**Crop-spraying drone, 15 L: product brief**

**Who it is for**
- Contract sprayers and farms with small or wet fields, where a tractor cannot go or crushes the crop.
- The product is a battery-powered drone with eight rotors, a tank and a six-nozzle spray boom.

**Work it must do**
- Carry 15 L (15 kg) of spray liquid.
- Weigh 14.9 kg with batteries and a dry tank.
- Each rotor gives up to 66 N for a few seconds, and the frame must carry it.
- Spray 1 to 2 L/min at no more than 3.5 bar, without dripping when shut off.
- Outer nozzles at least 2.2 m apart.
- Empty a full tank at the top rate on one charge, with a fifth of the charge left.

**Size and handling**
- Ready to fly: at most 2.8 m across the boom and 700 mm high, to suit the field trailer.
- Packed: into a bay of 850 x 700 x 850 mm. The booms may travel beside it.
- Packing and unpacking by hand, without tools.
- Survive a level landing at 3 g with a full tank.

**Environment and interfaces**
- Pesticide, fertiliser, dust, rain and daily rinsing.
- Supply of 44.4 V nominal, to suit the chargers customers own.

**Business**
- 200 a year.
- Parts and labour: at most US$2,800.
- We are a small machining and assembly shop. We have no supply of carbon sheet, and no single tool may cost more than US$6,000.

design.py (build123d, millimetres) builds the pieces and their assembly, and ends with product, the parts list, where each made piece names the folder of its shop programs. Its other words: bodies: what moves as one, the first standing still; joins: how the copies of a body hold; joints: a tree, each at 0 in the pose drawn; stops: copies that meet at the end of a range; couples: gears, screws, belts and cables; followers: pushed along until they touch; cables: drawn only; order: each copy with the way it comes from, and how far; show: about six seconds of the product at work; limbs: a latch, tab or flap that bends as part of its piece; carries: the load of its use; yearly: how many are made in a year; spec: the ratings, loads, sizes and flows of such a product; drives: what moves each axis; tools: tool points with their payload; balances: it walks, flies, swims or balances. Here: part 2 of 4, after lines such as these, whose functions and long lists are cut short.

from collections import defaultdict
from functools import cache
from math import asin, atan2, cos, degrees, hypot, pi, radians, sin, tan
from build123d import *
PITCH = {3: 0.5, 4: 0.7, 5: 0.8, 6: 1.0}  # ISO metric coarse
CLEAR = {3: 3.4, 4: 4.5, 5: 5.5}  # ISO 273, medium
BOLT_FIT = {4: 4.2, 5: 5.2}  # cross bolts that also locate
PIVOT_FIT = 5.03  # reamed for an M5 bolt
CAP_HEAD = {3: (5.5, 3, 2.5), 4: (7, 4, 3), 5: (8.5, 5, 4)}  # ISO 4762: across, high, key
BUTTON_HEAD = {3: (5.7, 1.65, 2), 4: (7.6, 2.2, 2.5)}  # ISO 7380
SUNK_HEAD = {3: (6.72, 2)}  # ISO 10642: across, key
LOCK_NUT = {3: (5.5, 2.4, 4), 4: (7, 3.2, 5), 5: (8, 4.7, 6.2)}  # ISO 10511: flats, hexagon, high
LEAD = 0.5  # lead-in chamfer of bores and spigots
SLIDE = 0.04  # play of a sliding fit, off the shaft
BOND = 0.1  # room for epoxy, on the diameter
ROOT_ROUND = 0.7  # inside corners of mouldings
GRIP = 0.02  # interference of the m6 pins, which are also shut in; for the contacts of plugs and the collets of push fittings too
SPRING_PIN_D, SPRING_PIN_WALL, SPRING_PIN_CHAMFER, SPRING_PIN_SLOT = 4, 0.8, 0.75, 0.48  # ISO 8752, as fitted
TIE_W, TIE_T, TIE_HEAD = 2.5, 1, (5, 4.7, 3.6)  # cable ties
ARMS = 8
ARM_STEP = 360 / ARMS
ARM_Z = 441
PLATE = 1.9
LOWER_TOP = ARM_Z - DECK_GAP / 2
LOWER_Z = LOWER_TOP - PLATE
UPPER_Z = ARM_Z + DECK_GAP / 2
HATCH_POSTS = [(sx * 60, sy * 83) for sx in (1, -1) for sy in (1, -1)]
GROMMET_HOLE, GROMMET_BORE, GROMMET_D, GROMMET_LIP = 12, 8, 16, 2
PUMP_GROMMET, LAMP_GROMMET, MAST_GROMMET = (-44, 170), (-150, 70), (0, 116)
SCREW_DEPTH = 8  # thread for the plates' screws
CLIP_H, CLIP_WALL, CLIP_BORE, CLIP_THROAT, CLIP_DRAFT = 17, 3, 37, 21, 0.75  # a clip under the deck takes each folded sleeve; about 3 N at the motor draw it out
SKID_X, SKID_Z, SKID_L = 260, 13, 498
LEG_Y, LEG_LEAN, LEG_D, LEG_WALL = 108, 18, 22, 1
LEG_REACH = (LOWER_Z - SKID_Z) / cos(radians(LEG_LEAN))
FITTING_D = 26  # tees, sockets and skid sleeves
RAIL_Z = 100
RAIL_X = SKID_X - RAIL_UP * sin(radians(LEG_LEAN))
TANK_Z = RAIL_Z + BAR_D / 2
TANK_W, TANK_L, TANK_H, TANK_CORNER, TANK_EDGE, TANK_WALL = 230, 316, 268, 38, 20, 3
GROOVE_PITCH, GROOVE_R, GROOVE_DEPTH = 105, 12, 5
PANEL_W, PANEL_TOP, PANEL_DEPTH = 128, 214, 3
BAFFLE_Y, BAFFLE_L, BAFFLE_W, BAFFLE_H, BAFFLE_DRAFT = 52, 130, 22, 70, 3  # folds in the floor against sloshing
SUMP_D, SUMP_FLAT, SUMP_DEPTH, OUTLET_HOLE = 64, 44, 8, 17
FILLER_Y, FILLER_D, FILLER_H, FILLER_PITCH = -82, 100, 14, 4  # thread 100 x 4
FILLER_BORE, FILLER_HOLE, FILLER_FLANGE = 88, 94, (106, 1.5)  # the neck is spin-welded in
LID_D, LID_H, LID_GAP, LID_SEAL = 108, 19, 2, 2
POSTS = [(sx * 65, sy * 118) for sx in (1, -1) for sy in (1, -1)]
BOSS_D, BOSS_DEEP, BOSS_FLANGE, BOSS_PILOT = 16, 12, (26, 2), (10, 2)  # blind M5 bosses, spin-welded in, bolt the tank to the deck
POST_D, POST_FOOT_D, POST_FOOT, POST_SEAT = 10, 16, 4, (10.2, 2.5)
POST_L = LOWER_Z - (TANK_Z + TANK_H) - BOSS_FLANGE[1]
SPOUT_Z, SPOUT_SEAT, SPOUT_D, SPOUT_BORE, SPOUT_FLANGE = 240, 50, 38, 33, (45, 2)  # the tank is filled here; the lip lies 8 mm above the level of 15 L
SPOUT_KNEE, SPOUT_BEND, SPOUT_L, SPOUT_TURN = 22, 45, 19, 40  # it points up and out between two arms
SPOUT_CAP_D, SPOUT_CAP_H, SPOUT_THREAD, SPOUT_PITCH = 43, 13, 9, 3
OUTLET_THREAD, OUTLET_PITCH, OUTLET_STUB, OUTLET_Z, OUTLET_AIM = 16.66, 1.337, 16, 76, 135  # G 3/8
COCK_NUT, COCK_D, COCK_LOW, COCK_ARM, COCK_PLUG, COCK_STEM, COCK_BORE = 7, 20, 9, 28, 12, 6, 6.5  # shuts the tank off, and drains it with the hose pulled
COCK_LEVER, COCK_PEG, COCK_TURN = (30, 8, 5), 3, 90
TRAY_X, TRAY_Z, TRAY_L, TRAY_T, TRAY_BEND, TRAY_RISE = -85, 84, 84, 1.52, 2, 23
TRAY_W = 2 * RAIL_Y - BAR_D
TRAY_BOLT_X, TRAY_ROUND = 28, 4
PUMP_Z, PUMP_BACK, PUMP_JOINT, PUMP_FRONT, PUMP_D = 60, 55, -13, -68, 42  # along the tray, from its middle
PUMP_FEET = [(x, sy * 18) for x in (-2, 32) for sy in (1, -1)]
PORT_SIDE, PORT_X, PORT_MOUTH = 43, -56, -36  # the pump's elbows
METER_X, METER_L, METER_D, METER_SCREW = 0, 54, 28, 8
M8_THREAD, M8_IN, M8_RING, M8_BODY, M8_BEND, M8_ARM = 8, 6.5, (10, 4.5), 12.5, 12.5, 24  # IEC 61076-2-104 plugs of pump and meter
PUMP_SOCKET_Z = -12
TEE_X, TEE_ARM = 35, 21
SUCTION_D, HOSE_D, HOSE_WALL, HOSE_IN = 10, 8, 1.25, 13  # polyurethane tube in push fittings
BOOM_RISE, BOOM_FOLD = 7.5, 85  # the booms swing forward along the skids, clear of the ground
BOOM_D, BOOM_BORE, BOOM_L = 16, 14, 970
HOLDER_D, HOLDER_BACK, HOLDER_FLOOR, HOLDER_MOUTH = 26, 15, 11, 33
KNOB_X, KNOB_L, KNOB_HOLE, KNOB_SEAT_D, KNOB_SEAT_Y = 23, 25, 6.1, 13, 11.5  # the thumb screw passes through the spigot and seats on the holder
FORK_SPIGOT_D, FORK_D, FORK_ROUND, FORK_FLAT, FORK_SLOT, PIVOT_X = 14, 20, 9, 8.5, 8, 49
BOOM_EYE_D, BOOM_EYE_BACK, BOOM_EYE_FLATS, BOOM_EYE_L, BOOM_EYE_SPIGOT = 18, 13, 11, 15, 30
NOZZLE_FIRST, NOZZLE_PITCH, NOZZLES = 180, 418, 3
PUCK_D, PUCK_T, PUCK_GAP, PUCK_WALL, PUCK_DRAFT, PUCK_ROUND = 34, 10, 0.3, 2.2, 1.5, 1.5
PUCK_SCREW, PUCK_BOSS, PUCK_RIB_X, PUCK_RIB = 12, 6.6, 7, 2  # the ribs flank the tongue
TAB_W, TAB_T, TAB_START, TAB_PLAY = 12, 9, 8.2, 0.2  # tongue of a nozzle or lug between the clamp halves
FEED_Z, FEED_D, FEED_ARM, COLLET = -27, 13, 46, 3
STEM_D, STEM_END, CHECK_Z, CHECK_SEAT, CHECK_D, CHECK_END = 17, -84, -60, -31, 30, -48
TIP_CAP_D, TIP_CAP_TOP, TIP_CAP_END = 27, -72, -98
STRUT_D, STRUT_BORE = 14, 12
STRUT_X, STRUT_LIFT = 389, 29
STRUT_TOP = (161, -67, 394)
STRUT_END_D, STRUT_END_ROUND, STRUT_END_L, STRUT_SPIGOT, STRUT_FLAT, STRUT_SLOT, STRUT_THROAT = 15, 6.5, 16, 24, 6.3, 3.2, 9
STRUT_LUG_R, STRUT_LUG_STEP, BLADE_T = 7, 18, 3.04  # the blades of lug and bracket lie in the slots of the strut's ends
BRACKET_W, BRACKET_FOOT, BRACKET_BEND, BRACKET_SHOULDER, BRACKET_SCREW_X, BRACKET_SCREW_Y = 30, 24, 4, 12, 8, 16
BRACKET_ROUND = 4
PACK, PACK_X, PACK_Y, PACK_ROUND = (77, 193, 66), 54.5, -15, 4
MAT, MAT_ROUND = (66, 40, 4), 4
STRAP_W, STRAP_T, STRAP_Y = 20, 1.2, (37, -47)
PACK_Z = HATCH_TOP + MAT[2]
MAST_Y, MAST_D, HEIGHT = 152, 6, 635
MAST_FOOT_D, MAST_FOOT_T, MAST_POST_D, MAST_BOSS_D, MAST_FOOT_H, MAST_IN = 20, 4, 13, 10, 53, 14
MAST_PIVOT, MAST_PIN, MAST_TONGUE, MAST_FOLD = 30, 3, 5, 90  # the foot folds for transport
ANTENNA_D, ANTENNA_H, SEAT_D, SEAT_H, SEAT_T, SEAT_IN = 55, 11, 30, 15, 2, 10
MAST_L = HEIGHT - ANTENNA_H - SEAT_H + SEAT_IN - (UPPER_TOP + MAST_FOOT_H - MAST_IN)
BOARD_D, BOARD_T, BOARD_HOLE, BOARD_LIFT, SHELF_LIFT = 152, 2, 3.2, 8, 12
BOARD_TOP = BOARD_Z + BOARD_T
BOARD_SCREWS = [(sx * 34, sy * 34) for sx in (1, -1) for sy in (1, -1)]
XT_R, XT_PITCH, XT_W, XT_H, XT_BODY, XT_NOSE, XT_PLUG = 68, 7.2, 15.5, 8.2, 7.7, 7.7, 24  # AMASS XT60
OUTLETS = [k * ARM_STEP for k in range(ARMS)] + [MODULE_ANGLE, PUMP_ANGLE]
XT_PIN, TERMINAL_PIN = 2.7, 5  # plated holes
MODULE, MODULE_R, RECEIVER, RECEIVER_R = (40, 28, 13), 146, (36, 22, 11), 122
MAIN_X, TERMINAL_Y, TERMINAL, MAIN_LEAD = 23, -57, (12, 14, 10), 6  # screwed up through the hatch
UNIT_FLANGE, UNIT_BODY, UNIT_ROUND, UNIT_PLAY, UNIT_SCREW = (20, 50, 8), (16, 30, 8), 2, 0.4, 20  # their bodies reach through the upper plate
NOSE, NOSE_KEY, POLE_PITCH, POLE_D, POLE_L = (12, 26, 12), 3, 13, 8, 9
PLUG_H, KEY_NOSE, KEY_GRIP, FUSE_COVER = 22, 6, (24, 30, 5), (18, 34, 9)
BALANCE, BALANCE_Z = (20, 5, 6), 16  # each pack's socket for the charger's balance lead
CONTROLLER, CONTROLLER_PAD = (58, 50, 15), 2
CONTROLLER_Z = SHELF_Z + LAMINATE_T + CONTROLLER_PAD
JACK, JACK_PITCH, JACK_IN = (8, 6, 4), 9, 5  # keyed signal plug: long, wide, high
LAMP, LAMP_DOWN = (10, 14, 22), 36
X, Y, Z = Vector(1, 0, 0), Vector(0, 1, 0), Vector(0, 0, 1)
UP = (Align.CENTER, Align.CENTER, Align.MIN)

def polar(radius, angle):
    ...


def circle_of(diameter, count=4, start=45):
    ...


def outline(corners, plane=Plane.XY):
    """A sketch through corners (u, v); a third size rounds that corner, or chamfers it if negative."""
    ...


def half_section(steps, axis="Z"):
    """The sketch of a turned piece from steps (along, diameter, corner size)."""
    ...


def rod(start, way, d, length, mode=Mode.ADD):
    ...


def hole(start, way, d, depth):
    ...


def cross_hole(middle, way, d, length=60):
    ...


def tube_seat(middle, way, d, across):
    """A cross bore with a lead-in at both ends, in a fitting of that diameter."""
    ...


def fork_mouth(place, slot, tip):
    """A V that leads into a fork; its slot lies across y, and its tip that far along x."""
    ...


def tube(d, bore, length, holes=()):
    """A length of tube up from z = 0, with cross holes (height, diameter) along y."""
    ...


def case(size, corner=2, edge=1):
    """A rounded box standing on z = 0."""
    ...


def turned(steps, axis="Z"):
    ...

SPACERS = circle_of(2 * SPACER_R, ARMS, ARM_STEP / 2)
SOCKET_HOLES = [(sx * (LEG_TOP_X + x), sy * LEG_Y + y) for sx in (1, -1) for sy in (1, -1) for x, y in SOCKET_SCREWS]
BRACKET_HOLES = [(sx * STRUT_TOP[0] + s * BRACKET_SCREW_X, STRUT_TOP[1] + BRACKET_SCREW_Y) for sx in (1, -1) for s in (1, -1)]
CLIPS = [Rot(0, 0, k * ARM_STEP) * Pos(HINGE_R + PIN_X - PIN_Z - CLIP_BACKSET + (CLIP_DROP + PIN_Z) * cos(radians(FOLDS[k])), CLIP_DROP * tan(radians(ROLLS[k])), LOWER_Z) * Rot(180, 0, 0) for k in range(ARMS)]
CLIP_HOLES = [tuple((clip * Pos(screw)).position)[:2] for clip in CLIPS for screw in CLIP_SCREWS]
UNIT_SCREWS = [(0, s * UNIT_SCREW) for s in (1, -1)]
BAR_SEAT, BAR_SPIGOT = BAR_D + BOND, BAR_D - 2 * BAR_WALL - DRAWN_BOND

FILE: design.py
# ================================================================ tank and pump
def tank_body(inset):
    """The tank's outside, or with inset its room; shut all round, as moulded."""
    side, end, top = TANK_W / 2 - inset, TANK_L / 2 - inset, TANK_H - inset
    with BuildPart() as tank:
        with BuildSketch(Plane.XY.offset(inset)):
            RectangleRounded(2 * side, 2 * end, TANK_CORNER - inset)
        extrude(amount=top - inset)
        fillet(tank.edges().group_by(Axis.Z)[0] + tank.edges().group_by(Axis.Z)[-1], TANK_EDGE - inset)
        with GridLocations(TANK_W + 2 * (GROOVE_R - GROOVE_DEPTH), GROOVE_PITCH, 2, 3):
            Cylinder(GROOVE_R + inset, TANK_H, align=UP, mode=Mode.SUBTRACT)
        slope = inset * tan(radians(22.5))
        for s in (1, -1):  # a sunk panel with sloping edges in each end
            with BuildSketch(Plane.XZ.offset(s * (end - PANEL_DEPTH))):
                RectangleRounded(PANEL_W + 2 * (slope - PANEL_DEPTH), 2 * (PANEL_TOP + slope - PANEL_DEPTH), 6 + slope)
            with BuildSketch(Plane.XZ.offset(s * (end + 1))):
                RectangleRounded(PANEL_W + 2 * (slope + 1), 2 * (PANEL_TOP + slope + 1), 7 + PANEL_DEPTH + slope)
            loft(mode=Mode.SUBTRACT)
        for s in (1, -1):
            with BuildPart(mode=Mode.SUBTRACT) as baffle:
                with BuildSketch(), Locations((0, s * BAFFLE_Y)):
                    SlotOverall(BAFFLE_L + 2 * inset, BAFFLE_W + 2 * inset)
                extrude(amount=BAFFLE_H + inset, taper=BAFFLE_DRAFT)
                fillet(baffle.edges().group_by(Axis.Z)[-1], 6 + inset)
        fillet([edge for wire in tank.faces().sort_by(Axis.Z)[0].inner_wires() for edge in wire.edges()], 6 - inset)
        with Locations((0, 0, inset - SUMP_DEPTH)):
            Cone(SUMP_FLAT / 2 - slope, SUMP_D / 2 - slope, SUMP_DEPTH, align=UP)
        rod((0, -end, SPOUT_Z), Y, SPOUT_SEAT - 2 * inset, TANK_EDGE)  # a flat seat for the spout
    return tank.part


def make_tank():
    with BuildPart() as tank:
        add(tank_body(0))
        add(tank_body(TANK_WALL), mode=Mode.SUBTRACT)
        hole((0, FILLER_Y, TANK_H), -Z, FILLER_HOLE, 2 * TANK_WALL)
        hole((0, 0, -SUMP_DEPTH), Z, OUTLET_HOLE, 2 * TANK_WALL)
        hole((0, -TANK_L / 2, SPOUT_Z), Y, SPOUT_D, 3 * TANK_WALL)
        for x, y in POSTS:
            hole((x, y, TANK_H), -Z, BOSS_D, 2 * TANK_WALL)
    return tank.part


def make_filler_neck():
    d, t = FILLER_FLANGE
    return turned([(-TANK_WALL, FILLER_BORE), (-TANK_WALL, FILLER_HOLE, -LEAD), (0, FILLER_HOLE), (0, d), (t, d), (t, FILLER_D), (FILLER_H, FILLER_D, -LEAD), (FILLER_H, FILLER_BORE)])


LID_DEPTH = FILLER_H - LID_GAP + LID_SEAL


def make_lid():
    with BuildPart() as lid:
        revolve(half_section([(0, FILLER_D), (0, LID_D), (LID_H, LID_D, 2), (LID_H, 2), (LID_DEPTH, 2), (LID_DEPTH, FILLER_D)]), Axis.Z)  # with a vent
        with BuildSketch(Plane.XY.offset(3)):
            with PolarLocations(LID_D / 2 + 2, 24):
                Circle(3.2)
        extrude(amount=LID_H, mode=Mode.SUBTRACT)
    return lid.part


def make_lid_seal():
    return tube(FILLER_D, FILLER_BORE, LID_SEAL + 0.3)


SPOUT_MOUTH = Pos(SPOUT_KNEE, 0, SPOUT_FLANGE[1]) * Rot(0, SPOUT_BEND, 0) * Pos(-SPOUT_KNEE, 0, SPOUT_L)


def make_filling_spout():
    """z = 0 is the tank's wall; it bends toward +x."""
    d, t = SPOUT_FLANGE
    with BuildPart() as spout:
        with BuildSketch(Plane.XY.offset(t)):
            Circle(SPOUT_D / 2)
            Circle(SPOUT_BORE / 2, mode=Mode.SUBTRACT)
        revolve(axis=Axis((SPOUT_KNEE, 0, t), Y), revolution_arc=SPOUT_BEND)
        revolve(half_section([(-TANK_WALL, SPOUT_BORE), (-TANK_WALL, SPOUT_D, -LEAD), (0, SPOUT_D), (0, d), (t, d), (t, SPOUT_BORE)]), Axis.Z)
        add(SPOUT_MOUTH * Pos(0, 0, -SPOUT_L) * tube(SPOUT_D, SPOUT_BORE, SPOUT_L))
    return spout.part


def make_spout_cap():
    """z = 0 is the spout's lip."""
    top = SPOUT_CAP_H - SPOUT_THREAD
    with BuildPart() as cap:
        revolve(half_section([(-SPOUT_THREAD, SPOUT_D), (-SPOUT_THREAD, SPOUT_CAP_D), (top, SPOUT_CAP_D, 1.5), (top, 0), (LID_SEAL, 0), (LID_SEAL, SPOUT_D)]), Axis.Z)
        with BuildSketch(Plane.XY.offset(2 - SPOUT_THREAD)):
            with PolarLocations(SPOUT_CAP_D / 2 + 1.2, 16):
                Circle(2)
        extrude(amount=SPOUT_CAP_H, mode=Mode.SUBTRACT)
    return cap.part


def make_spout_seal():
    return tube(SPOUT_D, SPOUT_BORE, LID_SEAL + 0.3)


BOSS_TOP = BOSS_FLANGE[1] + BOSS_PILOT[1]


def make_tank_boss():
    d, t = BOSS_FLANGE
    return turned([(-BOSS_DEEP, 0), (-BOSS_DEEP, BOSS_D, -1), (0, BOSS_D), (0, d), (t, d), (t, BOSS_PILOT[0]), (BOSS_TOP, BOSS_PILOT[0], -LEAD), (BOSS_TOP, 5),
                   (TANK_WALL - BOSS_DEEP, 5), (TANK_WALL - BOSS_DEEP, 0)])


POST_STEPS = [(0, POST_SEAT[0], -0.3), (0, POST_FOOT_D, -0.3), (POST_FOOT, POST_FOOT_D), (POST_FOOT + 3, POST_D), (POST_L, POST_D, -0.3), (POST_L, CLEAR[5], -0.3),
              (POST_SEAT[1], CLEAR[5]), (POST_SEAT[1], POST_SEAT[0])]


def make_tank_post():
    return turned(POST_STEPS)


def make_outlet_body():
    """A bulkhead with a slotted strainer; z = 0 is the sump's underside."""
    seat = TANK_WALL + 1.6
    with BuildPart() as body:
        revolve(half_section([(-OUTLET_STUB, 10), (-OUTLET_STUB, OUTLET_THREAD, -LEAD), (seat, OUTLET_THREAD), (seat, 28), (seat + 2, 28), (seat + 2, 20), (seat + 18, 20, 3), (seat + 18, 0),
                              (seat + 16, 0), (seat + 16, 16), (seat + 2, 16), (seat + 2, 10)]), Axis.Z)
        with Locations((0, 0, seat + 8)), PolarLocations(9, 10):
            Box(4, 1.2, 12, mode=Mode.SUBTRACT)
    return body.part


def make_outlet_seal():
    return tube(28, OUTLET_THREAD, 2)


def make_outlet_nut():
    with BuildPart() as nut:
        with BuildSketch():
            RegularPolygon(12, 6, major_radius=False)
            Circle(OUTLET_THREAD / 2, mode=Mode.SUBTRACT)
        extrude(amount=-6)
    return nut.part


OUTLET_DROP = TANK_Z - SUMP_DEPTH - OUTLET_Z


def make_outlet_elbow():
    """The body of an angle cock: a swivel nut with its seal above, a push fitting along x, and two pegs that stop the lever."""
    foot, peg = -OUTLET_DROP - COCK_LOW, (COCK_LEVER[1] + COCK_PEG) / 2
    with BuildPart() as elbow:
        with BuildSketch(Plane.XY.offset(-COCK_NUT)):
            RegularPolygon(COCK_D / 2 + 1, 6, major_radius=False)
        extrude(amount=COCK_NUT - OUTLET_STUB)
        rod((0, 0, foot), Z, COCK_D, -foot - OUTLET_STUB)
        rod((0, 0, -OUTLET_DROP), X, 15, COCK_ARM)
        for s in (1, -1):
            rod((s * peg, -s * peg, foot), -Z, COCK_PEG, COCK_PEG)
        hole((0, 0, 0), -Z, OUTLET_THREAD, OUTLET_STUB)
        hole((0, 0, 0), -Z, COCK_PLUG, OUTLET_DROP + COCK_BORE)
        hole((0, 0, 0), -Z, COCK_STEM, -foot)
        hole((0, 0, -OUTLET_DROP), X, COCK_BORE, COCK_ARM)
        hole((COCK_ARM, 0, -OUTLET_DROP), -X, SUCTION_D, HOSE_IN)
    return elbow.part


def make_outlet_cock():
    """A hollow plug with one port, drawn open; its seals are left out."""
    foot = -OUTLET_DROP - COCK_LOW - SLIDE
    with BuildPart() as cock:
        rod((0, 0, SLIDE - OUTLET_DROP - COCK_BORE), Z, COCK_PLUG - SLIDE, OUTLET_DROP + COCK_BORE - OUTLET_STUB - 2 * SLIDE)
        rod((0, 0, foot), Z, COCK_STEM - SLIDE, COCK_LOW)
        with BuildSketch(Plane.XY.offset(foot)):
            SlotCenterPoint((-COCK_LEVER[0] / 2, 0), (0, 0), COCK_LEVER[1])
        extrude(amount=-COCK_LEVER[2])
        hole((0, 0, 0), -Z, COCK_BORE + 1, OUTLET_DROP + COCK_BORE / 2 + LEAD)
        hole((0, 0, -OUTLET_DROP), X, COCK_BORE, COCK_PLUG)
    return cock.part


METER_SCREWS = [(METER_X + s * METER_SCREW, PORT_SIDE) for s in (1, -1)]
TEE_SCREW = (TEE_X, -PORT_SIDE)
TRAY_WINDOW = (46, 28)


def make_pump_tray():
    half = TRAY_W / 2
    with BuildPart() as tray:
        section = [(-half, TRAY_RISE), (-half, 0, TRAY_BEND + TRAY_T), (half, 0, TRAY_BEND + TRAY_T), (half, TRAY_RISE), (half - TRAY_T, TRAY_RISE),
                   (half - TRAY_T, TRAY_T, TRAY_BEND), (TRAY_T - half, TRAY_T, TRAY_BEND), (TRAY_T - half, TRAY_RISE)]
        extrude(outline(section, Plane.YZ), amount=TRAY_L / 2, both=True)
        fillet(tray.edges().filter_by(Axis.Y).group_by(Axis.Z)[-1], TRAY_ROUND)
        for x, y in PUMP_FEET:
            hole((x, y, 0), Z, CLEAR[4], TRAY_T)
        for x, y in [*METER_SCREWS, TEE_SCREW]:
            hole((x, y, 0), Z, CLEAR[3], TRAY_T)
        with BuildSketch(), Locations((0, -PORT_SIDE - 4)):
            SlotOverall(*TRAY_WINDOW)
        extrude(amount=TRAY_T, mode=Mode.SUBTRACT)
        for s in (1, -1):
            cross_hole((s * TRAY_BOLT_X, 0, RAIL_Z - TRAY_Z), Y, CLEAR[4], 2 * TRAY_W)
    return tray.part


PUMP_HANG = TRAY_Z - PUMP_Z
CRANK_X, CRANK_THROW = PUMP_JOINT - 16, 1.5


def make_pump_motor():
    with BuildPart() as motor:
        revolve(half_section([(PUMP_JOINT, 0), (PUMP_JOINT, PUMP_D), (PUMP_BACK, PUMP_D, 3), (PUMP_BACK, 0)], "X"), Axis.X)
        with Locations((15, 0, PUMP_HANG - 3.5)):
            Box(46, 48, 7)
        hole((PUMP_JOINT, 0, 0), X, 6.05, 52)
        hole((PUMP_JOINT + 6, 0, 0), X, 20.6, 38)
        hole((PUMP_BACK, 0, PUMP_SOCKET_Z), -X, M8_THREAD, M8_IN + 0.5)
        for x, y in PUMP_FEET:
            hole((x, y, PUMP_HANG), -Z, 4, 7)
    return motor.part


def make_pump_rotor():
    with BuildPart() as rotor:
        rod((CRANK_X - 6, 0, 0), X, 6, PUMP_JOINT + 51 - CRANK_X + 6)
        rod((PUMP_JOINT + 6.1, 0, 0), X, 20, 37.8)
        rod((CRANK_X - 4, 0, CRANK_THROW), X, 12, 8)  # the eccentric
    return rotor.part


def make_pump_head():
    with BuildPart() as head:
        with BuildSketch(Plane.YZ.offset(PUMP_JOINT)):
            RectangleRounded(PUMP_D + 4, PUMP_D, 12)
        extrude(amount=PUMP_FRONT - PUMP_JOINT)
        fillet(head.edges().group_by(Axis.X)[0], 4)
        for side, d in ((1, SUCTION_D), (-1, HOSE_D)):  # inlet and outlet elbows
            rod((PORT_X, 0, 0), side * Y, 14, PORT_SIDE)
            rod((PORT_X - 8, side * PORT_SIDE, 0), X, 16, PORT_MOUTH - PORT_X + 8)
            hole((PORT_MOUTH, side * PORT_SIDE, 0), -X, d, HOSE_IN)
            hole((PORT_X - 3, side * PORT_SIDE, 0), X, 5.5, PORT_MOUTH - PORT_X)
            hole((PORT_X, side * 5, 0), side * Y, 5, PORT_SIDE - 5)
            hole((PORT_X, side * 8, 0), X, 4, 9)  # valve seat
        hole((PUMP_JOINT, 0, 0), -X, 30, 37)  # crank case and pumping chamber
    return head.part


def make_pump_diaphragm():
    return turned([(-47, 0), (-47, 31.2), (-45, 31.2), (-45, 14), (-36, 8), (-36, 0)], "X")


def make_flow_meter():
    with BuildPart() as meter:
        rod((0, 0, -9), Z, METER_D, PUMP_HANG + 9)
        fillet(meter.edges().group_by(Axis.Z)[0], 3)
        rod((-METER_L / 2, 0, 0), X, 15, METER_L)
        cross_hole((0, 0, 0), X, 6.5)
        hole((0, METER_D / 2, 0), -Y, M8_THREAD, M8_IN + 0.5)
        for s in (1, -1):
            hole((s * METER_L / 2, 0, 0), -s * X, SUCTION_D, HOSE_IN)
            hole((s * METER_SCREW, 0, PUMP_HANG), -Z, 3, 8)
    return meter.part


def make_cable_plug():
    """Angled: it screws in toward -z, and the leads leave along x."""
    with BuildPart() as plug:  # the turning ring and the pins are drawn as one with the body
        rod((0, 0, -M8_IN), Z, M8_THREAD, M8_IN)
        rod((0, 0, 0), Z, *M8_RING)
        rod((0, 0, M8_RING[1]), Z, M8_BODY, M8_BEND + M8_BODY / 2 - M8_RING[1])
        fillet(plug.edges().group_by(Axis.Z)[-1], 3)
        rod((0, 0, M8_BEND), X, M8_BODY - 1.6, M8_ARM)
    return plug.part


def make_hose_tee():
    with BuildPart() as tee:
        for way in (X, -X, -Z):
            rod((0, 0, 0), way, 14 if way.Z == 0 else 13, TEE_ARM)
        rod((0, 0, 0), Z, 10, PUMP_HANG)  # its foot, screwed to the tray
        hole((0, 0, PUMP_HANG), -Z, 3, SCREW_DEPTH)
        for way in (X, -X, -Z):
            hole((0, 0, 0), way, 5.5 if way.Z == 0 else 5, TEE_ARM)
            hole(way * TEE_ARM, -way, HOSE_D, HOSE_IN)
    return tee.part


def hose(d, length):
    return tube(d + GRIP, d - 2 * HOSE_WALL, length)


def make_meter_hose():
    return hose(SUCTION_D, METER_X - METER_L / 2 - PORT_MOUTH + 2 * HOSE_IN)


def make_delivery_hose():
    return hose(HOSE_D, TEE_X - TEE_ARM - PORT_MOUTH + 2 * HOSE_IN)


def make_boom_hose():
    return hose(HOSE_D, NOZZLE_PITCH - 2 * (FEED_ARM - HOSE_IN))


# ================================================================ boom
HOLDER_STEPS = [(-HOLDER_BACK, 0), (-HOLDER_BACK, HOLDER_D, 4), (HOLDER_MOUTH, HOLDER_D, -LEAD), (HOLDER_MOUTH, FORK_SPIGOT_D, -LEAD), (HOLDER_FLOOR, FORK_SPIGOT_D), (HOLDER_FLOOR, 0)]


def make_boom_holder():
    with BuildPart() as holder:
        revolve(half_section(HOLDER_STEPS, "X"), Axis.X)
        tube_seat((0, 0, 0), Y, BAR_SEAT, HOLDER_D)
        hole((0, 0, 0), -X, 4, HOLDER_BACK)
        hole((KNOB_X, -KNOB_SEAT_Y, 0), -Y, KNOB_SEAT_D, HOLDER_D)
        hole((KNOB_X, 0, 0), -Y, KNOB_HOLE, HOLDER_D)
        hole((KNOB_X, 0, 0), Y, 6, HOLDER_D)
    return holder.part


FORK_STEPS = [(HOLDER_FLOOR + 1, 0), (HOLDER_FLOOR + 1, FORK_SPIGOT_D - SLIDE, -1), (HOLDER_MOUTH, FORK_SPIGOT_D - SLIDE), (HOLDER_MOUTH, FORK_D, -LEAD),
              (PIVOT_X + FORK_D / 2, FORK_D, FORK_ROUND), (PIVOT_X + FORK_D / 2, 0)]
HEEL_TILT = 90 - BOOM_FOLD  # the slot's floor stops the boom's heel when open and its belly when folded


def make_boom_fork():
    with BuildPart() as fork:
        revolve(half_section(FORK_STEPS, "X"), Axis.X)
        Box(4 * PIVOT_X, 2 * FORK_FLAT, 2 * FORK_D, mode=Mode.INTERSECT)
        with BuildSketch(Plane.XZ), Locations(Location((PIVOT_X, 0), HEEL_TILT)), Locations((-BOOM_EYE_D / 2, 0)):
            Rectangle(2 * FORK_D, 2 * FORK_D, align=(Align.MIN, Align.CENTER))
        extrude(amount=FORK_SLOT / 2, both=True, mode=Mode.SUBTRACT)
        cross_hole((PIVOT_X, 0, 0), Y, PIVOT_FIT)
        fork_mouth(Pos(PIVOT_X, 0, 0) * Rot(0, -HEEL_TILT, 0), FORK_SLOT, FORK_D / 2)
        cross_hole((KNOB_X, 0, 0), Z, KNOB_HOLE)
    return fork.part


BOOM_EYE_STEPS = [(-BOOM_EYE_BACK, 0), (-BOOM_EYE_BACK, BOOM_EYE_D), (BOOM_EYE_L, BOOM_EYE_D, -LEAD), (BOOM_EYE_L, BOOM_BORE - BOND),
                  (BOOM_EYE_L + BOOM_EYE_SPIGOT, BOOM_BORE - BOND, -LEAD), (BOOM_EYE_L + BOOM_EYE_SPIGOT, 0)]
BOOM_EYE_T = FORK_SLOT - SLIDE


def make_boom_eye():
    r, tilt = BOOM_EYE_D / 2, radians(HEEL_TILT)
    heel = lambda z: -r / cos(tilt) - z * tan(tilt)
    with BuildPart() as eye:
        revolve(half_section(BOOM_EYE_STEPS, "X"), Axis.X)
        extrude(outline([(heel(r + 1), r + 1), (heel(-r), -r, r), (BOOM_EYE_FLATS, -r), (BOOM_EYE_FLATS, -r - 1), (-2 * r, -r - 1), (-2 * r, r + 1)], Plane.XZ), amount=r + 1, both=True, mode=Mode.SUBTRACT)
        for side in (1, -1):
            with Locations((BOOM_EYE_FLATS - BOOM_EYE_D, side * (BOOM_EYE_T / 2 + r), 0)):
                Box(2 * BOOM_EYE_D, BOOM_EYE_D, 2 * BOOM_EYE_D, mode=Mode.SUBTRACT)
        cross_hole((0, 0, 0), Y, PIVOT_FIT)
    return eye.part


def make_boom_tube():
    return tube(BOOM_D, BOOM_BORE, BOOM_L)


def make_boom_clamp():
    """One of two like halves round the boom, which runs along x; a tongue is gripped at -y."""
    depth, room = PUCK_T - PUCK_GAP, PUCK_T - PUCK_WALL - PUCK_GAP
    with BuildPart() as clamp:
        with BuildSketch(Plane.XY.offset(PUCK_GAP)):
            Circle(PUCK_D / 2)
        extrude(amount=depth, taper=PUCK_DRAFT)
        fillet(clamp.edges().group_by(Axis.Z)[-1], PUCK_ROUND)
        with BuildPart(mode=Mode.SUBTRACT) as core:  # cored out between two bosses and two ribs
            with BuildSketch(Plane.XY.offset(PUCK_GAP)) as cells:
                Circle(PUCK_D / 2 - PUCK_WALL)
                with GridLocations(0, 2 * PUCK_SCREW + 4, 1, 2):
                    SlotCenterToCenter(4, PUCK_BOSS, rotation=90, mode=Mode.SUBTRACT)
                with GridLocations(2 * PUCK_RIB_X, 0, 2, 1):
                    Rectangle(PUCK_RIB, PUCK_D, mode=Mode.SUBTRACT)
                fillet(cells.vertices().filter_by(lambda v: hypot(v.X, v.Y) > PUCK_D / 2 - PUCK_WALL - 0.01 and abs(v.Y) > 1), 1.2)
            extrude(amount=room, taper=1)
            fillet(core.edges().group_by(Axis.Z)[-1], ROOT_ROUND)
        cross_hole((0, 0, 0), X, BOOM_D)
        side, draft = (TAB_W + TAB_PLAY) / 2, TAB_T / 2 * tan(radians(PUCK_DRAFT))
        extrude(outline([(side + draft, 0), (side, TAB_T / 2), (-side, TAB_T / 2), (-side - draft, 0)], Plane.XZ), amount=PUCK_D, dir=-Y, mode=Mode.SUBTRACT)
        for side in (1, -1):
            with Locations((0, side * PUCK_SCREW, 0)):
                Cone(CLEAR[3] / 2 + 0.15, CLEAR[3] / 2, PUCK_T, align=UP, mode=Mode.SUBTRACT)
    return clamp.part


def nozzle_body(outward):
    """A dry-boom nozzle body with a diaphragm check on its inner side; outward is the reach of its feed."""
    with BuildPart() as body:
        rod((-FEED_ARM, 0, FEED_Z), X, FEED_D, FEED_ARM + outward)
        rod((0, 0, STEM_END), Z, STEM_D, FEED_Z + 8 - STEM_END)
        rod((0, 0, CHECK_Z), -X, 16, 16)
        rod((-12, 0, CHECK_Z), -X, 24, -CHECK_SEAT - 12)
        with Locations((0, 0, -TAB_START)):
            Box(TAB_W, TAB_T, 12, align=(Align.CENTER, Align.CENTER, Align.MAX))
        cross_hole((0, 0, -PUCK_SCREW), Y, CLEAR[3])
        hole((-FEED_ARM, 0, FEED_Z), X, 5.5, FEED_ARM + (outward if outward == FEED_ARM else 3))
        for s in (-1, 1) if outward == FEED_ARM else (-1,):
            hole((s * FEED_ARM, 0, FEED_Z), -s * X, HOSE_D, HOSE_IN)
        hole((0, 0, FEED_Z), -Z, 5, FEED_Z - CHECK_Z - 3.5)  # down to the check
        hole((0, 0, CHECK_Z + 5.3), -X, 3, -CHECK_SEAT)
        with BuildSketch(Plane.YZ.offset(CHECK_SEAT)), Locations((0, CHECK_Z)):
            Circle(9)
            Circle(3.5, mode=Mode.SUBTRACT)
        extrude(amount=3, mode=Mode.SUBTRACT)
        hole((0, 0, CHECK_Z), -X, 3.5, -CHECK_SEAT)  # back from the check's seat
        hole((0, 0, STEM_END), Z, 10, CHECK_Z + 2 - STEM_END)
    return body.part


def make_nozzle_body():
    return nozzle_body(FEED_ARM)


def make_end_nozzle_body():
    return nozzle_body(13)


def make_nozzle_collet():
    return tube(FEED_D - 1, HOSE_D, COLLET)


def make_check_diaphragm():
    """With the sprung plunger behind it."""
    return turned([(CHECK_SEAT, 0), (CHECK_SEAT, 24), (CHECK_SEAT - 1, 24), (CHECK_SEAT - 1, 8), (CHECK_END + 2.5, 8), (CHECK_END + 2.5, 0)], "X")


def make_check_cap():
    with BuildPart() as cap:
        revolve(half_section([(CHECK_SEAT + 9, 24), (CHECK_SEAT + 9, CHECK_D, 1), (CHECK_END + 5, CHECK_D), (CHECK_END, CHECK_D - 9, 2), (CHECK_END, 0),
                              (CHECK_END + 2.5, 0), (CHECK_END + 2.5, 17), (CHECK_SEAT - 1, 17), (CHECK_SEAT - 1, 24)], "X"), Axis.X)
        with BuildSketch(Plane.YZ):
            with PolarLocations(CHECK_D / 2 + 1.5, 8):
                Circle(2.6)
        extrude(amount=CHECK_END, mode=Mode.SUBTRACT)
    return cap.part


def make_nozzle_cap():
    with BuildPart() as cap:
        revolve(half_section([(TIP_CAP_TOP, STEM_D), (TIP_CAP_TOP, TIP_CAP_D, 2), (TIP_CAP_END + 6, TIP_CAP_D), (TIP_CAP_END, TIP_CAP_D - 8, 1.5), (TIP_CAP_END, 11),
                              (STEM_END - 4, 11), (STEM_END - 4, STEM_D)]), Axis.Z)
        with BuildSketch():
            with PolarLocations(TIP_CAP_D / 2 + 2, 6):
                Circle(3.5)
        extrude(amount=TIP_CAP_END, mode=Mode.SUBTRACT)
    return cap.part


def make_nozzle_strainer():
    with BuildPart() as strainer:
        revolve(half_section([(STEM_END - 1.5, 6), (STEM_END - 1.5, 15), (STEM_END, 15), (STEM_END, 8), (STEM_END + 18, 8), (STEM_END + 18, 0), (STEM_END + 17, 0), (STEM_END + 17, 6)]), Axis.Z)
        with Locations((0, 0, STEM_END + 9)):
            Box(12, 1, 13, mode=Mode.SUBTRACT)
    return strainer.part


def make_nozzle_tip(bore):
    with BuildPart() as tip:
        revolve(half_section([(STEM_END - 1.5, 5), (STEM_END - 1.5, 15), (STEM_END - 4, 15), (STEM_END - 4, 11), (TIP_CAP_END - 3, 11, 3), (TIP_CAP_END - 3, bore),
                              (TIP_CAP_END, bore), (TIP_CAP_END + 3, 5)]), Axis.Z)
        with Locations((0, 0, TIP_CAP_END - 3)):
            Box(12, 1.2, 3, mode=Mode.SUBTRACT)
    return tip.part


LUG_BLADE = STRUT_SLOT - SLIDE  # the pivot screw squeezes the cheeks onto it


def make_strut_lug():
    with BuildPart() as lug:
        with BuildSketch() as shape:
            with Locations((0, TAB_START)):
                Rectangle(TAB_W, STRUT_LIFT - TAB_START, align=(Align.CENTER, Align.MIN))
            with Locations((0, STRUT_LIFT)):
                Circle(STRUT_LUG_R)
                Circle(CLEAR[4] / 2, mode=Mode.SUBTRACT)
            fillet(shape.vertices().filter_by(lambda v: TAB_START + 1 < v.Y < STRUT_LIFT - 1), 4)
            with Locations((0, PUCK_SCREW)):
                Circle(CLEAR[3] / 2, mode=Mode.SUBTRACT)
        extrude(amount=TAB_T / 2, both=True)
        with Locations(*[(0, STRUT_LUG_STEP, side * (LUG_BLADE + TAB_T) / 2) for side in (1, -1)]):
            Box(2 * TAB_W, STRUT_LIFT, TAB_T, align=(Align.CENTER, Align.MIN, Align.CENTER), mode=Mode.SUBTRACT)
    return lug.part


BRACKET_DROP = LOWER_Z - STRUT_TOP[2]


def bracket_lug():
    """The bracket's hanging leg, with the pivot at the origin."""
    top = BRACKET_DROP - BRACKET_SHOULDER
    with BuildSketch() as lug:
        with BuildLine():
            Polyline((-BRACKET_W / 2, top), (-BRACKET_W / 2, BRACKET_DROP), (BRACKET_W / 2, BRACKET_DROP), (BRACKET_W / 2, top))
            lean = atan2(top, BRACKET_W / 2) - radians(90) + asin(STRUT_LUG_R / hypot(top, BRACKET_W / 2))
            x, y = polar(STRUT_LUG_R, degrees(lean))
            Line((BRACKET_W / 2, top), (x, y))
            ThreePointArc((x, y), (0, -STRUT_LUG_R), (-x, y))
            Line((-x, y), (-BRACKET_W / 2, top))
        make_face()
        Circle(CLEAR[4] / 2, mode=Mode.SUBTRACT)
    return lug.sketch


def make_strut_bracket():
    t, top = BLADE_T / 2, BRACKET_DROP
    with BuildPart() as bracket:
        extrude(outline([(-t, -BRACKET_W), (t, -BRACKET_W), (t, top - BLADE_T, BRACKET_BEND), (BRACKET_FOOT, top - BLADE_T), (BRACKET_FOOT, top), (-t, top, BRACKET_BEND + BLADE_T)], Plane.YZ),
                amount=BRACKET_W / 2, both=True)
        fillet(bracket.edges().filter_by(Axis.Z).group_by(Axis.Y)[-1], BRACKET_ROUND)
        extrude(Plane.XZ * bracket_lug(), amount=BRACKET_W, both=True, mode=Mode.INTERSECT)
        for s in (1, -1):
            hole((s * BRACKET_SCREW_X, BRACKET_SCREW_Y, top), -Z, CLEAR[4], BLADE_T)
    return bracket.part


STRUT_FOOT = Vector(RAIL_X, 0, RAIL_Z) + Vector(STRUT_X, 0, STRUT_LIFT).rotate(Axis.Y, -BOOM_RISE)
STRUT_SPAN = (STRUT_FOOT - Vector(STRUT_TOP)).length
STRUT_SKEW = degrees(asin(-STRUT_TOP[1] / STRUT_SPAN))  # the strut runs forward to the deck, and its slots stay upright
STRUT_END_STEPS = [(-STRUT_END_D / 2, 0), (-STRUT_END_D / 2, STRUT_END_D, STRUT_END_ROUND), (STRUT_END_L, STRUT_END_D, -0.4), (STRUT_END_L, STRUT_BORE - BOND),
                   (STRUT_END_L + STRUT_SPIGOT, STRUT_BORE - BOND, -LEAD), (STRUT_END_L + STRUT_SPIGOT, 0)]
STRUT_PIVOT = Y.rotate(Axis.Z, -STRUT_SKEW)


def make_strut_end():
    with BuildPart() as end:
        revolve(half_section(STRUT_END_STEPS, "X"), Axis.X)
        with Locations(Rot(0, 0, -STRUT_SKEW)), Locations((STRUT_THROAT - STRUT_END_D, 0, 0)):
            Box(2 * STRUT_END_D, STRUT_SLOT, 2 * STRUT_END_D, mode=Mode.SUBTRACT)
            with GridLocations(0, 2 * STRUT_FLAT + STRUT_END_D, 1, 2):
                Box(2 * STRUT_END_D, STRUT_END_D, 2 * STRUT_END_D, mode=Mode.SUBTRACT)
        fork_mouth(Rot(0, 0, 180 - STRUT_SKEW), STRUT_SLOT, STRUT_END_D / 2)
        hole((0, 0, 0), STRUT_PIVOT, BOLT_FIT[4], STRUT_END_D)
        hole((0, 0, 0), -STRUT_PIVOT, 4, STRUT_END_D)
    return end.part


def make_strut_tube():
    return tube(STRUT_D, STRUT_BORE, STRUT_SPAN - 2 * STRUT_END_L)


def thumb_screw(m, length, head, disc, high, collar):
    with BuildPart() as screw:
        revolve(half_section([(-length, 0), (-length, m, -0.6 * PITCH[m]), (0, m), (0, collar), (high - disc, collar), (high - disc, head, -0.6), (high, head, -0.6), (high, 0)]), Axis.Z)
        with Locations((0, 0, high - disc / 2)), PolarLocations(head / 2, 24):
            Box(0.7, 0.7, disc, rotation=(0, 0, 45), mode=Mode.SUBTRACT)
    return screw.part


def make_boom_knob():
    return thumb_screw(6, KNOB_L, 24, 5, 15, 12)  # DIN 464 M6 x 25


def make_strut_knob():
    return thumb_screw(4, 12, 16, 3.5, 9.5, 8)  # DIN 464 M4 x 12


# ================================================================ electrics
def make_battery():
    with BuildPart() as pack:
        Box(*PACK, align=UP)
        fillet(pack.edges(), PACK_ROUND)
        with Locations((0, (BALANCE[1] - PACK[1]) / 2, PACK[2] - BALANCE_Z)):
            Box(*BALANCE, mode=Mode.SUBTRACT)
    return pack.part


def make_battery_mat():
    return case(MAT, MAT_ROUND, 0)

def make_battery_strap():
    """From under the hatch, through its slots and over the pack; z = 0 is the hatch's underside."""
    w, h = PACK[0] / 2, PACK_Z + PACK[2] - UPPER_Z
    loop = lambda t: [(-w - t, -t, t + 0.05), (w + t, -t, t + 0.05), (w + t, h + t, PACK_ROUND + t), (-w - t, h + t, PACK_ROUND + t)]
    with BuildPart() as strap:
        extrude(outline(loop(STRAP_T), Plane.XZ), amount=STRAP_W / 2, both=True)
        extrude(outline(loop(0), Plane.XZ), amount=STRAP_W, both=True, mode=Mode.SUBTRACT)
    return strap.part


SEAT_STEPS = [(0, 0), (0, MAST_BOSS_D, -LEAD), (4, MAST_BOSS_D), (SEAT_H - SEAT_T, SEAT_D), (SEAT_H, SEAT_D, -0.3), (SEAT_H, 0)]


def make_mast_foot():
    r = MAST_POST_D / 2
    with BuildPart() as foot:
        revolve(half_section([(0, 0), (0, MAST_FOOT_D), (MAST_FOOT_T, MAST_FOOT_D, -1), (MAST_FOOT_T, MAST_POST_D), (MAST_PIVOT + r, MAST_POST_D, r - 0.1), (MAST_PIVOT + r, 0)]), Axis.Z)
        with Locations((-MAST_BOSS_D / 2, 0, MAST_PIVOT - MAST_BOSS_D / 2)):  # the slot's back and floor are the stops
            Box(MAST_POST_D, MAST_TONGUE, MAST_POST_D, align=(Align.MIN, Align.CENTER, Align.MIN), mode=Mode.SUBTRACT)
        rod((0, -MAST_TONGUE / 2, MAST_PIVOT), Y, MAST_PIN, MAST_TONGUE)
        hole((0, 0, 0), Z, 4, SCREW_DEPTH)
    return foot.part


def make_mast_socket():
    shoulder = MAST_PIVOT + MAST_POST_D / 2 + 0.5
    with BuildPart() as socket:
        with BuildSketch(Plane.XZ):
            with Locations((0, shoulder)):
                SlotCenterToCenter(2 * (shoulder - MAST_PIVOT), MAST_BOSS_D, rotation=90)
                Rectangle(2 * MAST_BOSS_D, MAST_FOOT_H, align=(Align.CENTER, Align.MIN), mode=Mode.SUBTRACT)
        extrude(amount=(MAST_TONGUE - SLIDE) / 2, both=True)
        rod((0, 0, shoulder), Z, MAST_BOSS_D, MAST_FOOT_H - shoulder)
        cross_hole((0, 0, MAST_PIVOT), Y, MAST_PIN + SLIDE)
        hole((0, 0, MAST_FOOT_H), -Z, MAST_D + BOND, MAST_IN)
    return socket.part


def make_antenna_seat():
    with BuildPart() as seat:
        revolve(half_section(SEAT_STEPS), Axis.Z)
        hole((0, 0, 0), Z, MAST_D + BOND, SEAT_IN)
    return seat.part


def make_mast():
    with BuildPart() as mast:
        Cylinder(MAST_D / 2, MAST_L, align=UP)
    return mast.part


def make_antenna():
    return turned([(0, 0), (0, ANTENNA_D, 1.5), (4.5, ANTENNA_D, 2), (ANTENNA_H, ANTENNA_D - 20, 25), (ANTENNA_H, 0)])


def make_power_board():
    with BuildPart() as board:
        with BuildSketch():
            Circle(BOARD_D / 2)
            with Locations(*BOARD_SCREWS):
                Circle(BOARD_HOLE / 2, mode=Mode.SUBTRACT)
            with Locations(*[(side * MAIN_X, TERMINAL_Y) for side in (1, -1)]):
                Circle(TERMINAL_PIN / 2, mode=Mode.SUBTRACT)
            with Locations(*[Rot(0, 0, angle) * Pos(XT_R, side * XT_PITCH / 2) for angle in OUTLETS for side in (1, -1)]):
                Circle(XT_PIN / 2, mode=Mode.SUBTRACT)
        extrude(amount=BOARD_T)
    return board.part


def xt_section(inset, at):
    """The keyed section of an XT60 pair, across x."""
    y, z = XT_W / 2 - inset, XT_H - inset
    return outline([(-y, inset), (y, inset, -2), (y, z, -2), (-y, z)], Plane.YZ.offset(at))


def make_power_socket():
    with BuildPart() as socket:
        extrude(xt_section(0, -2), amount=XT_BODY + 2, dir=X)
        extrude(xt_section(0.8, XT_BODY), amount=XT_NOSE, dir=X)
        for side in (1, -1):
            rod((0, side * XT_PITCH / 2, 0), -Z, XT_PIN - 0.2, BOARD_T + 1)
    return socket.part


def make_power_plug():
    with BuildPart() as plug:
        extrude(xt_section(0, XT_BODY), amount=XT_PLUG, dir=X)
        extrude(xt_section(0.8 + GRIP / 2, XT_BODY), amount=XT_NOSE, dir=X, mode=Mode.SUBTRACT)
    return plug.part


def make_main_terminal():
    with BuildPart() as terminal:
        add(case(TERMINAL, 1, 0))
        rod((0, 0, 0), -Z, TERMINAL_PIN - 0.2, BOARD_T + 1)
        hole((0, -TERMINAL[1] / 2, TERMINAL[2] / 2), Y, 6.2, 9)
        key_socket(TERMINAL[2], 3, 1.5)  # of its clamping screw
    return terminal.part


POLES_OF_UNIT = [(0, s * POLE_PITCH / 2) for s in (-1, 1)]  # plus in front, minus behind
PACK_KEYING, ARMING_KEYING = [(1, 1), (-1, 1)], [(1, 1), (-1, -1)]  # the corners that are cut off: a pack's plug goes in one way only, and neither fits the other's socket
UNIT_TOP, UNIT_BOTTOM = UNIT_FLANGE[2], -PLATE - UNIT_BODY[2]


def keyed_nose(keying, grip=0):
    x, y = (NOSE[0] + grip) / 2, (NOSE[1] + grip) / 2
    corners = [(sx * x, sy * y, *[-NOSE_KEY] * ((sx, sy) in keying)) for sx, sy in ((1, 1), (-1, 1), (-1, -1), (1, -1))]
    return outline(corners, Plane.XY.offset(UNIT_TOP))


def panel_unit():
    """A flange on the upper plate, whose top is z = 0, and a body through it, with the leads soldered on below."""
    with BuildPart() as unit:
        add(case(UNIT_FLANGE, 4, 1))
        with BuildSketch():
            RectangleRounded(*UNIT_BODY[:2], UNIT_ROUND)
        extrude(amount=UNIT_BOTTOM)
        chamfer(unit.edges().group_by(Axis.Z)[0], LEAD)
        for x, y in UNIT_SCREWS:
            hole((x, y, 0), Z, 3, UNIT_TOP)
    return unit.part


def make_main_fuse():
    """The link is changed from above, under its cover."""
    with BuildPart() as fuse:
        add(panel_unit())
        with Locations((0, 0, UNIT_TOP)):
            add(case(FUSE_COVER, 3, 2))
    return fuse.part


def make_pack_socket():
    with BuildPart() as socket:
        add(panel_unit())
        extrude(keyed_nose(PACK_KEYING), amount=NOSE[2], dir=-Z, mode=Mode.SUBTRACT)
        for x, y in POLES_OF_UNIT:
            rod((x, y, UNIT_TOP - NOSE[2]), Z, POLE_D, POLE_L)
    return socket.part


def make_pack_plug():
    """Its live contacts lie sunk in the nose."""
    with BuildPart() as plug:
        extrude(keyed_nose(PACK_KEYING, GRIP), amount=NOSE[2], dir=-Z)
        chamfer(plug.edges().group_by(Axis.Z)[0], LEAD)
        with Locations((0, 0, UNIT_TOP)):
            add(case((*UNIT_BODY[:2], PLUG_H), 4, 2))
        for x, y in POLES_OF_UNIT:
            hole((x, y, UNIT_TOP - NOSE[2]), Z, POLE_D, POLE_L + 1)
    return plug.part


def make_arming_socket():
    with BuildPart() as socket:
        add(panel_unit())
        extrude(keyed_nose(ARMING_KEYING), amount=KEY_NOSE, dir=-Z, mode=Mode.SUBTRACT)
        for x, y in POLES_OF_UNIT:
            hole((x, y, UNIT_TOP), -Z, POLE_D, KEY_NOSE + POLE_L + 1)
    return socket.part


def make_arming_key():
    """A link between two pins; finger and thumb pull it upward by its T head."""
    with BuildPart() as key:
        extrude(keyed_nose(ARMING_KEYING, GRIP), amount=KEY_NOSE, dir=-Z)
        chamfer(key.edges().group_by(Axis.Z)[0], LEAD)
        with Locations((0, 0, UNIT_TOP)):
            add(case((NOSE[0] + 2, UNIT_BODY[1] - 2, PLUG_H - KEY_GRIP[2]), 2, 0))
        with Locations((0, 0, UNIT_TOP + PLUG_H - KEY_GRIP[2])):
            add(case(KEY_GRIP, 4, 2))
        for x, y in POLES_OF_UNIT:
            rod((x, y, UNIT_TOP), -Z, POLE_D, KEY_NOSE + POLE_L)
    return key.part


JACKS = {"rotor 8": (0, -1.5), "rotor 1": (0, -0.5), "module": (0, 0.5), "rotor 2": (0, 1.5),  # the controller's sockets: side, place along it
         "antenna": (90, -1), "rotor 3": (90, 0), "pump": (90, 1), "meter": (90, 2),
         "rotor 4": (180, -2), "lamp": (180, -1), "receiver": (180, 0), "rotor 5": (180, 1), "rotor 6": (180, 2), "rotor 7": (270, 0)}


def jack(name):
    """The mouth of a socket on the controller; x points out of it."""
    side, place = JACKS[name]
    return Rot(0, 0, side) * Pos(CONTROLLER[side // 90 % 2] / 2, place * JACK_PITCH, 7)


def make_flight_controller():
    with BuildPart() as controller:
        add(case(CONTROLLER, 2.5, 1.5))
        with Locations(*[jack(name) * Pos(-JACK_IN, 0, 0) for name in JACKS]):
            Box(*JACK, align=(Align.MIN, Align.CENTER, Align.CENTER), mode=Mode.SUBTRACT)
    return controller.part


def make_signal_plug():
    with BuildPart() as plug:
        with Locations((-JACK_IN, 0, 0)):
            Box(JACK[0], JACK[1] + GRIP, JACK[2] + GRIP, align=(Align.MIN, Align.CENTER, Align.CENTER))
        chamfer(plug.edges().group_by(Axis.X)[0], 0.4)
    return plug.part


def make_controller_pad():
    return case((*CONTROLLER[:2], CONTROLLER_PAD), 4, 0)


def make_power_module():
    return case(MODULE)


def make_receiver():
    return case(RECEIVER)


def make_status_lamp():
    with BuildPart() as lamp:
        with Locations((FITTING_D / 2 + LAMP[0] / 2 - 3, 0, 0)):
            Box(*LAMP)
        fillet(lamp.edges().group_by(Axis.X)[-1], 2)
        cross_hole((0, 0, 0), Z, FITTING_D)
    return lamp.part


def make_grommet():
    lip = GROMMET_LIP
    return turned([(lip, GROMMET_BORE, 0.4), (lip, GROMMET_D, 0.8), (0, GROMMET_D, 0.8), (0, GROMMET_HOLE), (-PLATE, GROMMET_HOLE), (-PLATE, GROMMET_HOLE + 1.4),
                   (-PLATE - lip, GROMMET_HOLE - 0.6), (-PLATE - lip, GROMMET_BORE, 0.4)])


# ================================================================ fasteners
def key_socket(top, key, depth):
    extrude(outline(circle_of(key / cos(radians(30)), 6, 0), Plane.XY.offset(top)), amount=depth, dir=-Z, mode=Mode.SUBTRACT)


def make_cap_screw(m, length):
    d, h, key = CAP_HEAD[m]
    with BuildPart() as screw:
        revolve(half_section([(-length, 0), (-length, m, -0.12 * m), (0, m), (0, d), (h, d, -0.1 * m), (h, 0)]), Axis.Z)
        key_socket(h, key, 0.55 * h)
    return screw.part


def make_button_screw(m, length):
    d, h, key = BUTTON_HEAD[m]
    with BuildPart() as screw:
        revolve(half_section([(-length, 0), (-length, m, -0.12 * m), (0, m), (0, d), (0.15 * h, d), (0.6 * h, 0.83 * d), (h, 0.46 * d), (h, 0)]), Axis.Z)
        key_socket(h, key, 0.6 * h)
    return screw.part


def make_sunk_screw(m, length):
    d, key = SUNK_HEAD[m]
    with BuildPart() as screw:
        revolve(half_section([(-length, 0), (-length, m, -0.12 * m), ((m - d) / 2, m), (0, d), (0, 0)]), Axis.Z)
        key_socket(0, key, 0.55 * key)
    return screw.part


def make_lock_nut(m):
    flats, hexagon, high = LOCK_NUT[m]
    with BuildPart() as nut:
        with BuildSketch():
            RegularPolygon(flats / 2, 6, major_radius=False, rotation=30)
        extrude(amount=hexagon)
        Cylinder(0.47 * flats, high, align=UP)
        chamfer(nut.edges().group_by(Axis.Z)[-1], 0.4)
        hole((0, 0, 0), Z, m, high)
    return nut.part


def make_dowel(d, length):
    return turned([(0, 0), (0, d, -0.1 * d), (length, d, -0.1 * d), (length, 0)])


def make_spring_pin(length):
    with BuildPart() as pin:
        Cylinder(SPRING_PIN_D / 2, length)
        chamfer(pin.edges().filter_by(GeomType.CIRCLE), SPRING_PIN_CHAMFER, SPRING_PIN_WALL / 2)
        Cylinder(SPRING_PIN_D / 2 - SPRING_PIN_WALL, length, mode=Mode.SUBTRACT)
        Box(SPRING_PIN_SLOT, SPRING_PIN_D, length, align=(Align.CENTER, Align.MAX, Align.CENTER), mode=Mode.SUBTRACT)
    return pin.part


def make_cable_tie(bundle):
    """Drawn closed round a bundle that runs along z."""
    with BuildPart() as tie:
        add(tube(bundle + 2 * TIE_T, bundle, TIE_W).translate((0, 0, -TIE_W / 2)))
        with Locations((bundle / 2 + 0.1, 0, 0)):
            Box(TIE_HEAD[2], *TIE_HEAD[:2], align=(Align.MIN, Align.CENTER, Align.CENTER))
    return tie.part


def make_standoff(length, stud):
    with BuildPart() as standoff:
        with BuildSketch():
            RegularPolygon(2.75, 6, major_radius=False)
        extrude(amount=length)
        hole((0, 0, length), -Z, 3, 6 if stud else length)
        if stud:
            rod((0, 0, 0), -Z, 3, stud)
    return standoff.part


# ================================================================ putting it together
PLACES, BODIES = defaultdict(list), defaultdict(list, frame=[])
ORDER, JOINS, JOINTS, STOPS, DRIVES, CABLES, COUPLES, LIMBS, FOLLOWERS = ([] for _ in range(9))
WORLD = Location()
RED, BLACK, WHITE, CLEAR_HOSE = "#e0281c plastic", "black rubber", "white plastic", "#dfe3dc plastic"


def spot(frame, *point):
    return [round(v, 3) for v in (frame * Pos(*point)).position]


def heading(frame, way):
    return [round(v, 5) for v in (frame * Pos(Vector(way).normalized())).position - frame.position]


def pointing(point, way):
    """A place whose z runs along way."""
    return Location(Plane(point, x_dir=Y if abs(way.X) else X, z_dir=way))


def put(name, place, body="frame"):
    PLACES[name].append(place)
    BODIES[body].append(f"{name}-{len(PLACES[name])}")
    return BODIES[body][-1]


def step(steps, copies, frame=None, way=Z, travel=20, **words):
    copies = [copies] if isinstance(copies, str) else list(copies)
    steps.append({"put": copies, **({"from": heading(frame, way), "travel": travel} if frame is not None else {}), **words})
    return copies[0] if len(copies) == 1 else copies


def group(name):
    ORDER.append({"group": name, "steps": []})
    return ORDER[-1]["steps"]


def join(how, first, *others):
    JOINS.extend([first, other, how] for other in others)


def joint(name, kind, on, frame, point, way, **words):
    """A joint that moves the body of its own name."""
    JOINTS.append({"name": name, "type": kind, "on": on, "moves": name, "at": spot(frame, *point), "axis": heading(frame, way), **words})
    return name


def stop(name, at, *between):
    STOPS.append({"joint": name, "at": at, "between": list(between)})


def screws(steps, m, length, frame, points, way, body="frame", grip=None, head="Screw"):
    """Screws with their heads at points, facing way; with grip, a lock nut that far behind each."""
    bolts = [put(f"{head} M{m}x{length}", frame * pointing(p, way), body) for p in points]
    step(steps, bolts, frame, way, length + 2)
    if grip:
        step(steps, [put(f"Lock nut M{m}", frame * pointing(Vector(p) - way * grip, -way), body) for p in points], frame, -way, length - grip + 1)
    return bolts


def spring_pin(steps, name, length, frame, middle, way, *gripped, body="frame"):
    pin = step(steps, put(name, frame * pointing(middle, way), body), frame, way, length + 2)
    join("press", pin, *gripped)
    return pin


def at_height(places, z):
    return [(x, y, z) for x, y in places]


def cable(d, finish, *through):
    """Each stage: body, frame, point, direction."""
    CABLES.append({"d": d, "finish": finish, "through": [[body, spot(frame, *point), heading(frame, way)] for body, frame, point, way in through]})


def from_jack(name):
    return "frame", Pos(0, 0, CONTROLLER_Z) * jack(name), (JACK[0] - JACK_IN, 0, 0), X


def from_plug(angle, side):
    return "frame", Rot(0, 0, angle), (XT_R + XT_BODY + XT_PLUG, side * XT_PITCH / 2, BOARD_TOP + XT_H / 2), X


ARM_FRAMES = [Rot(0, 0, k * ARM_STEP) * Pos(0, 0, ARM_Z) for k in range(ARMS)]
SIDES = {"right": (1, WORLD), "left": (-1, Rot(0, 0, 180))}
POLES_OF_LEAD = ((1, RED), (-1, BLACK))


def gear_frame(side):
    return SIDES[side][1] * Pos(SKID_X, 0, SKID_Z) * Rot(0, -LEG_LEAN, 0)


def boom_frame(side):
    return SIDES[side][1] * Pos(RAIL_X, 0, RAIL_Z) * Rot(0, -BOOM_RISE, 0)


def build_lower_deck():
    plate = step(ORDER, put("Lower plate", Pos(0, 0, LOWER_Z)))
    step(ORDER, [put("Arm clip", place) for place in CLIPS], WORLD, -Z)
    screws(ORDER, 3, 12, WORLD, at_height(CLIP_HOLES, LOWER_Z - CLIP_WALL), -Z, grip=CLIP_WALL + PLATE, head="Button screw")
    step(ORDER, [put("Deck spacer", Pos(p)) for p in at_height(SPACERS + HATCH_POSTS, LOWER_TOP)], WORLD)
    screws(ORDER, 3, 8, WORLD, at_height(SPACERS + HATCH_POSTS, LOWER_Z), -Z, head="Button screw")
    step(ORDER, [put("Short standoff", Pos(p)) for p in at_height(BOARD_SCREWS, LOWER_TOP)], WORLD)
    screws(ORDER, 3, 5, WORLD, at_height(BOARD_SCREWS, LOWER_Z), -Z)
    step(ORDER, [put("Strut bracket", Pos(sx * STRUT_TOP[0], *STRUT_TOP[1:])) for sx, _ in SIDES.values()], WORLD, -Z)
    screws(ORDER, 4, 12, WORLD, at_height(BRACKET_HOLES, LOWER_Z - BLADE_T), -Z, grip=BLADE_T + PLATE, head="Button screw")
    sockets = step(ORDER, [put("Leg socket", gear_frame(side) * Pos(0, s * LEG_Y, LEG_REACH)) for side in SIDES for s in (1, -1)], WORLD, -Z)
    screws(ORDER, 4, 8, WORLD, at_height(SOCKET_HOLES, LOWER_TOP), Z)
    join("snap", plate, *step(ORDER, [put("Grommet", Pos(p)) for p in at_height([PUMP_GROMMET, LAMP_GROMMET], LOWER_TOP)], WORLD, Z, 8))
    lamp = gear_frame("left") * Pos(0, -LEG_Y, LEG_REACH - LAMP_DOWN)
    join("glue", sockets[-1], step(ORDER, put("Status lamp", lamp), lamp, X))  # foam tape
    cable(2, BLACK, from_jack("lamp"), ("frame", WORLD, (-110, 45, 445), (-2, 1, -0.2)), ("frame", WORLD, (*LAMP_GROMMET, LOWER_TOP), -Z),
          ("frame", lamp, (FITTING_D / 2 + 3.5, LAMP[1] / 2, 0), -Y))
    return plate
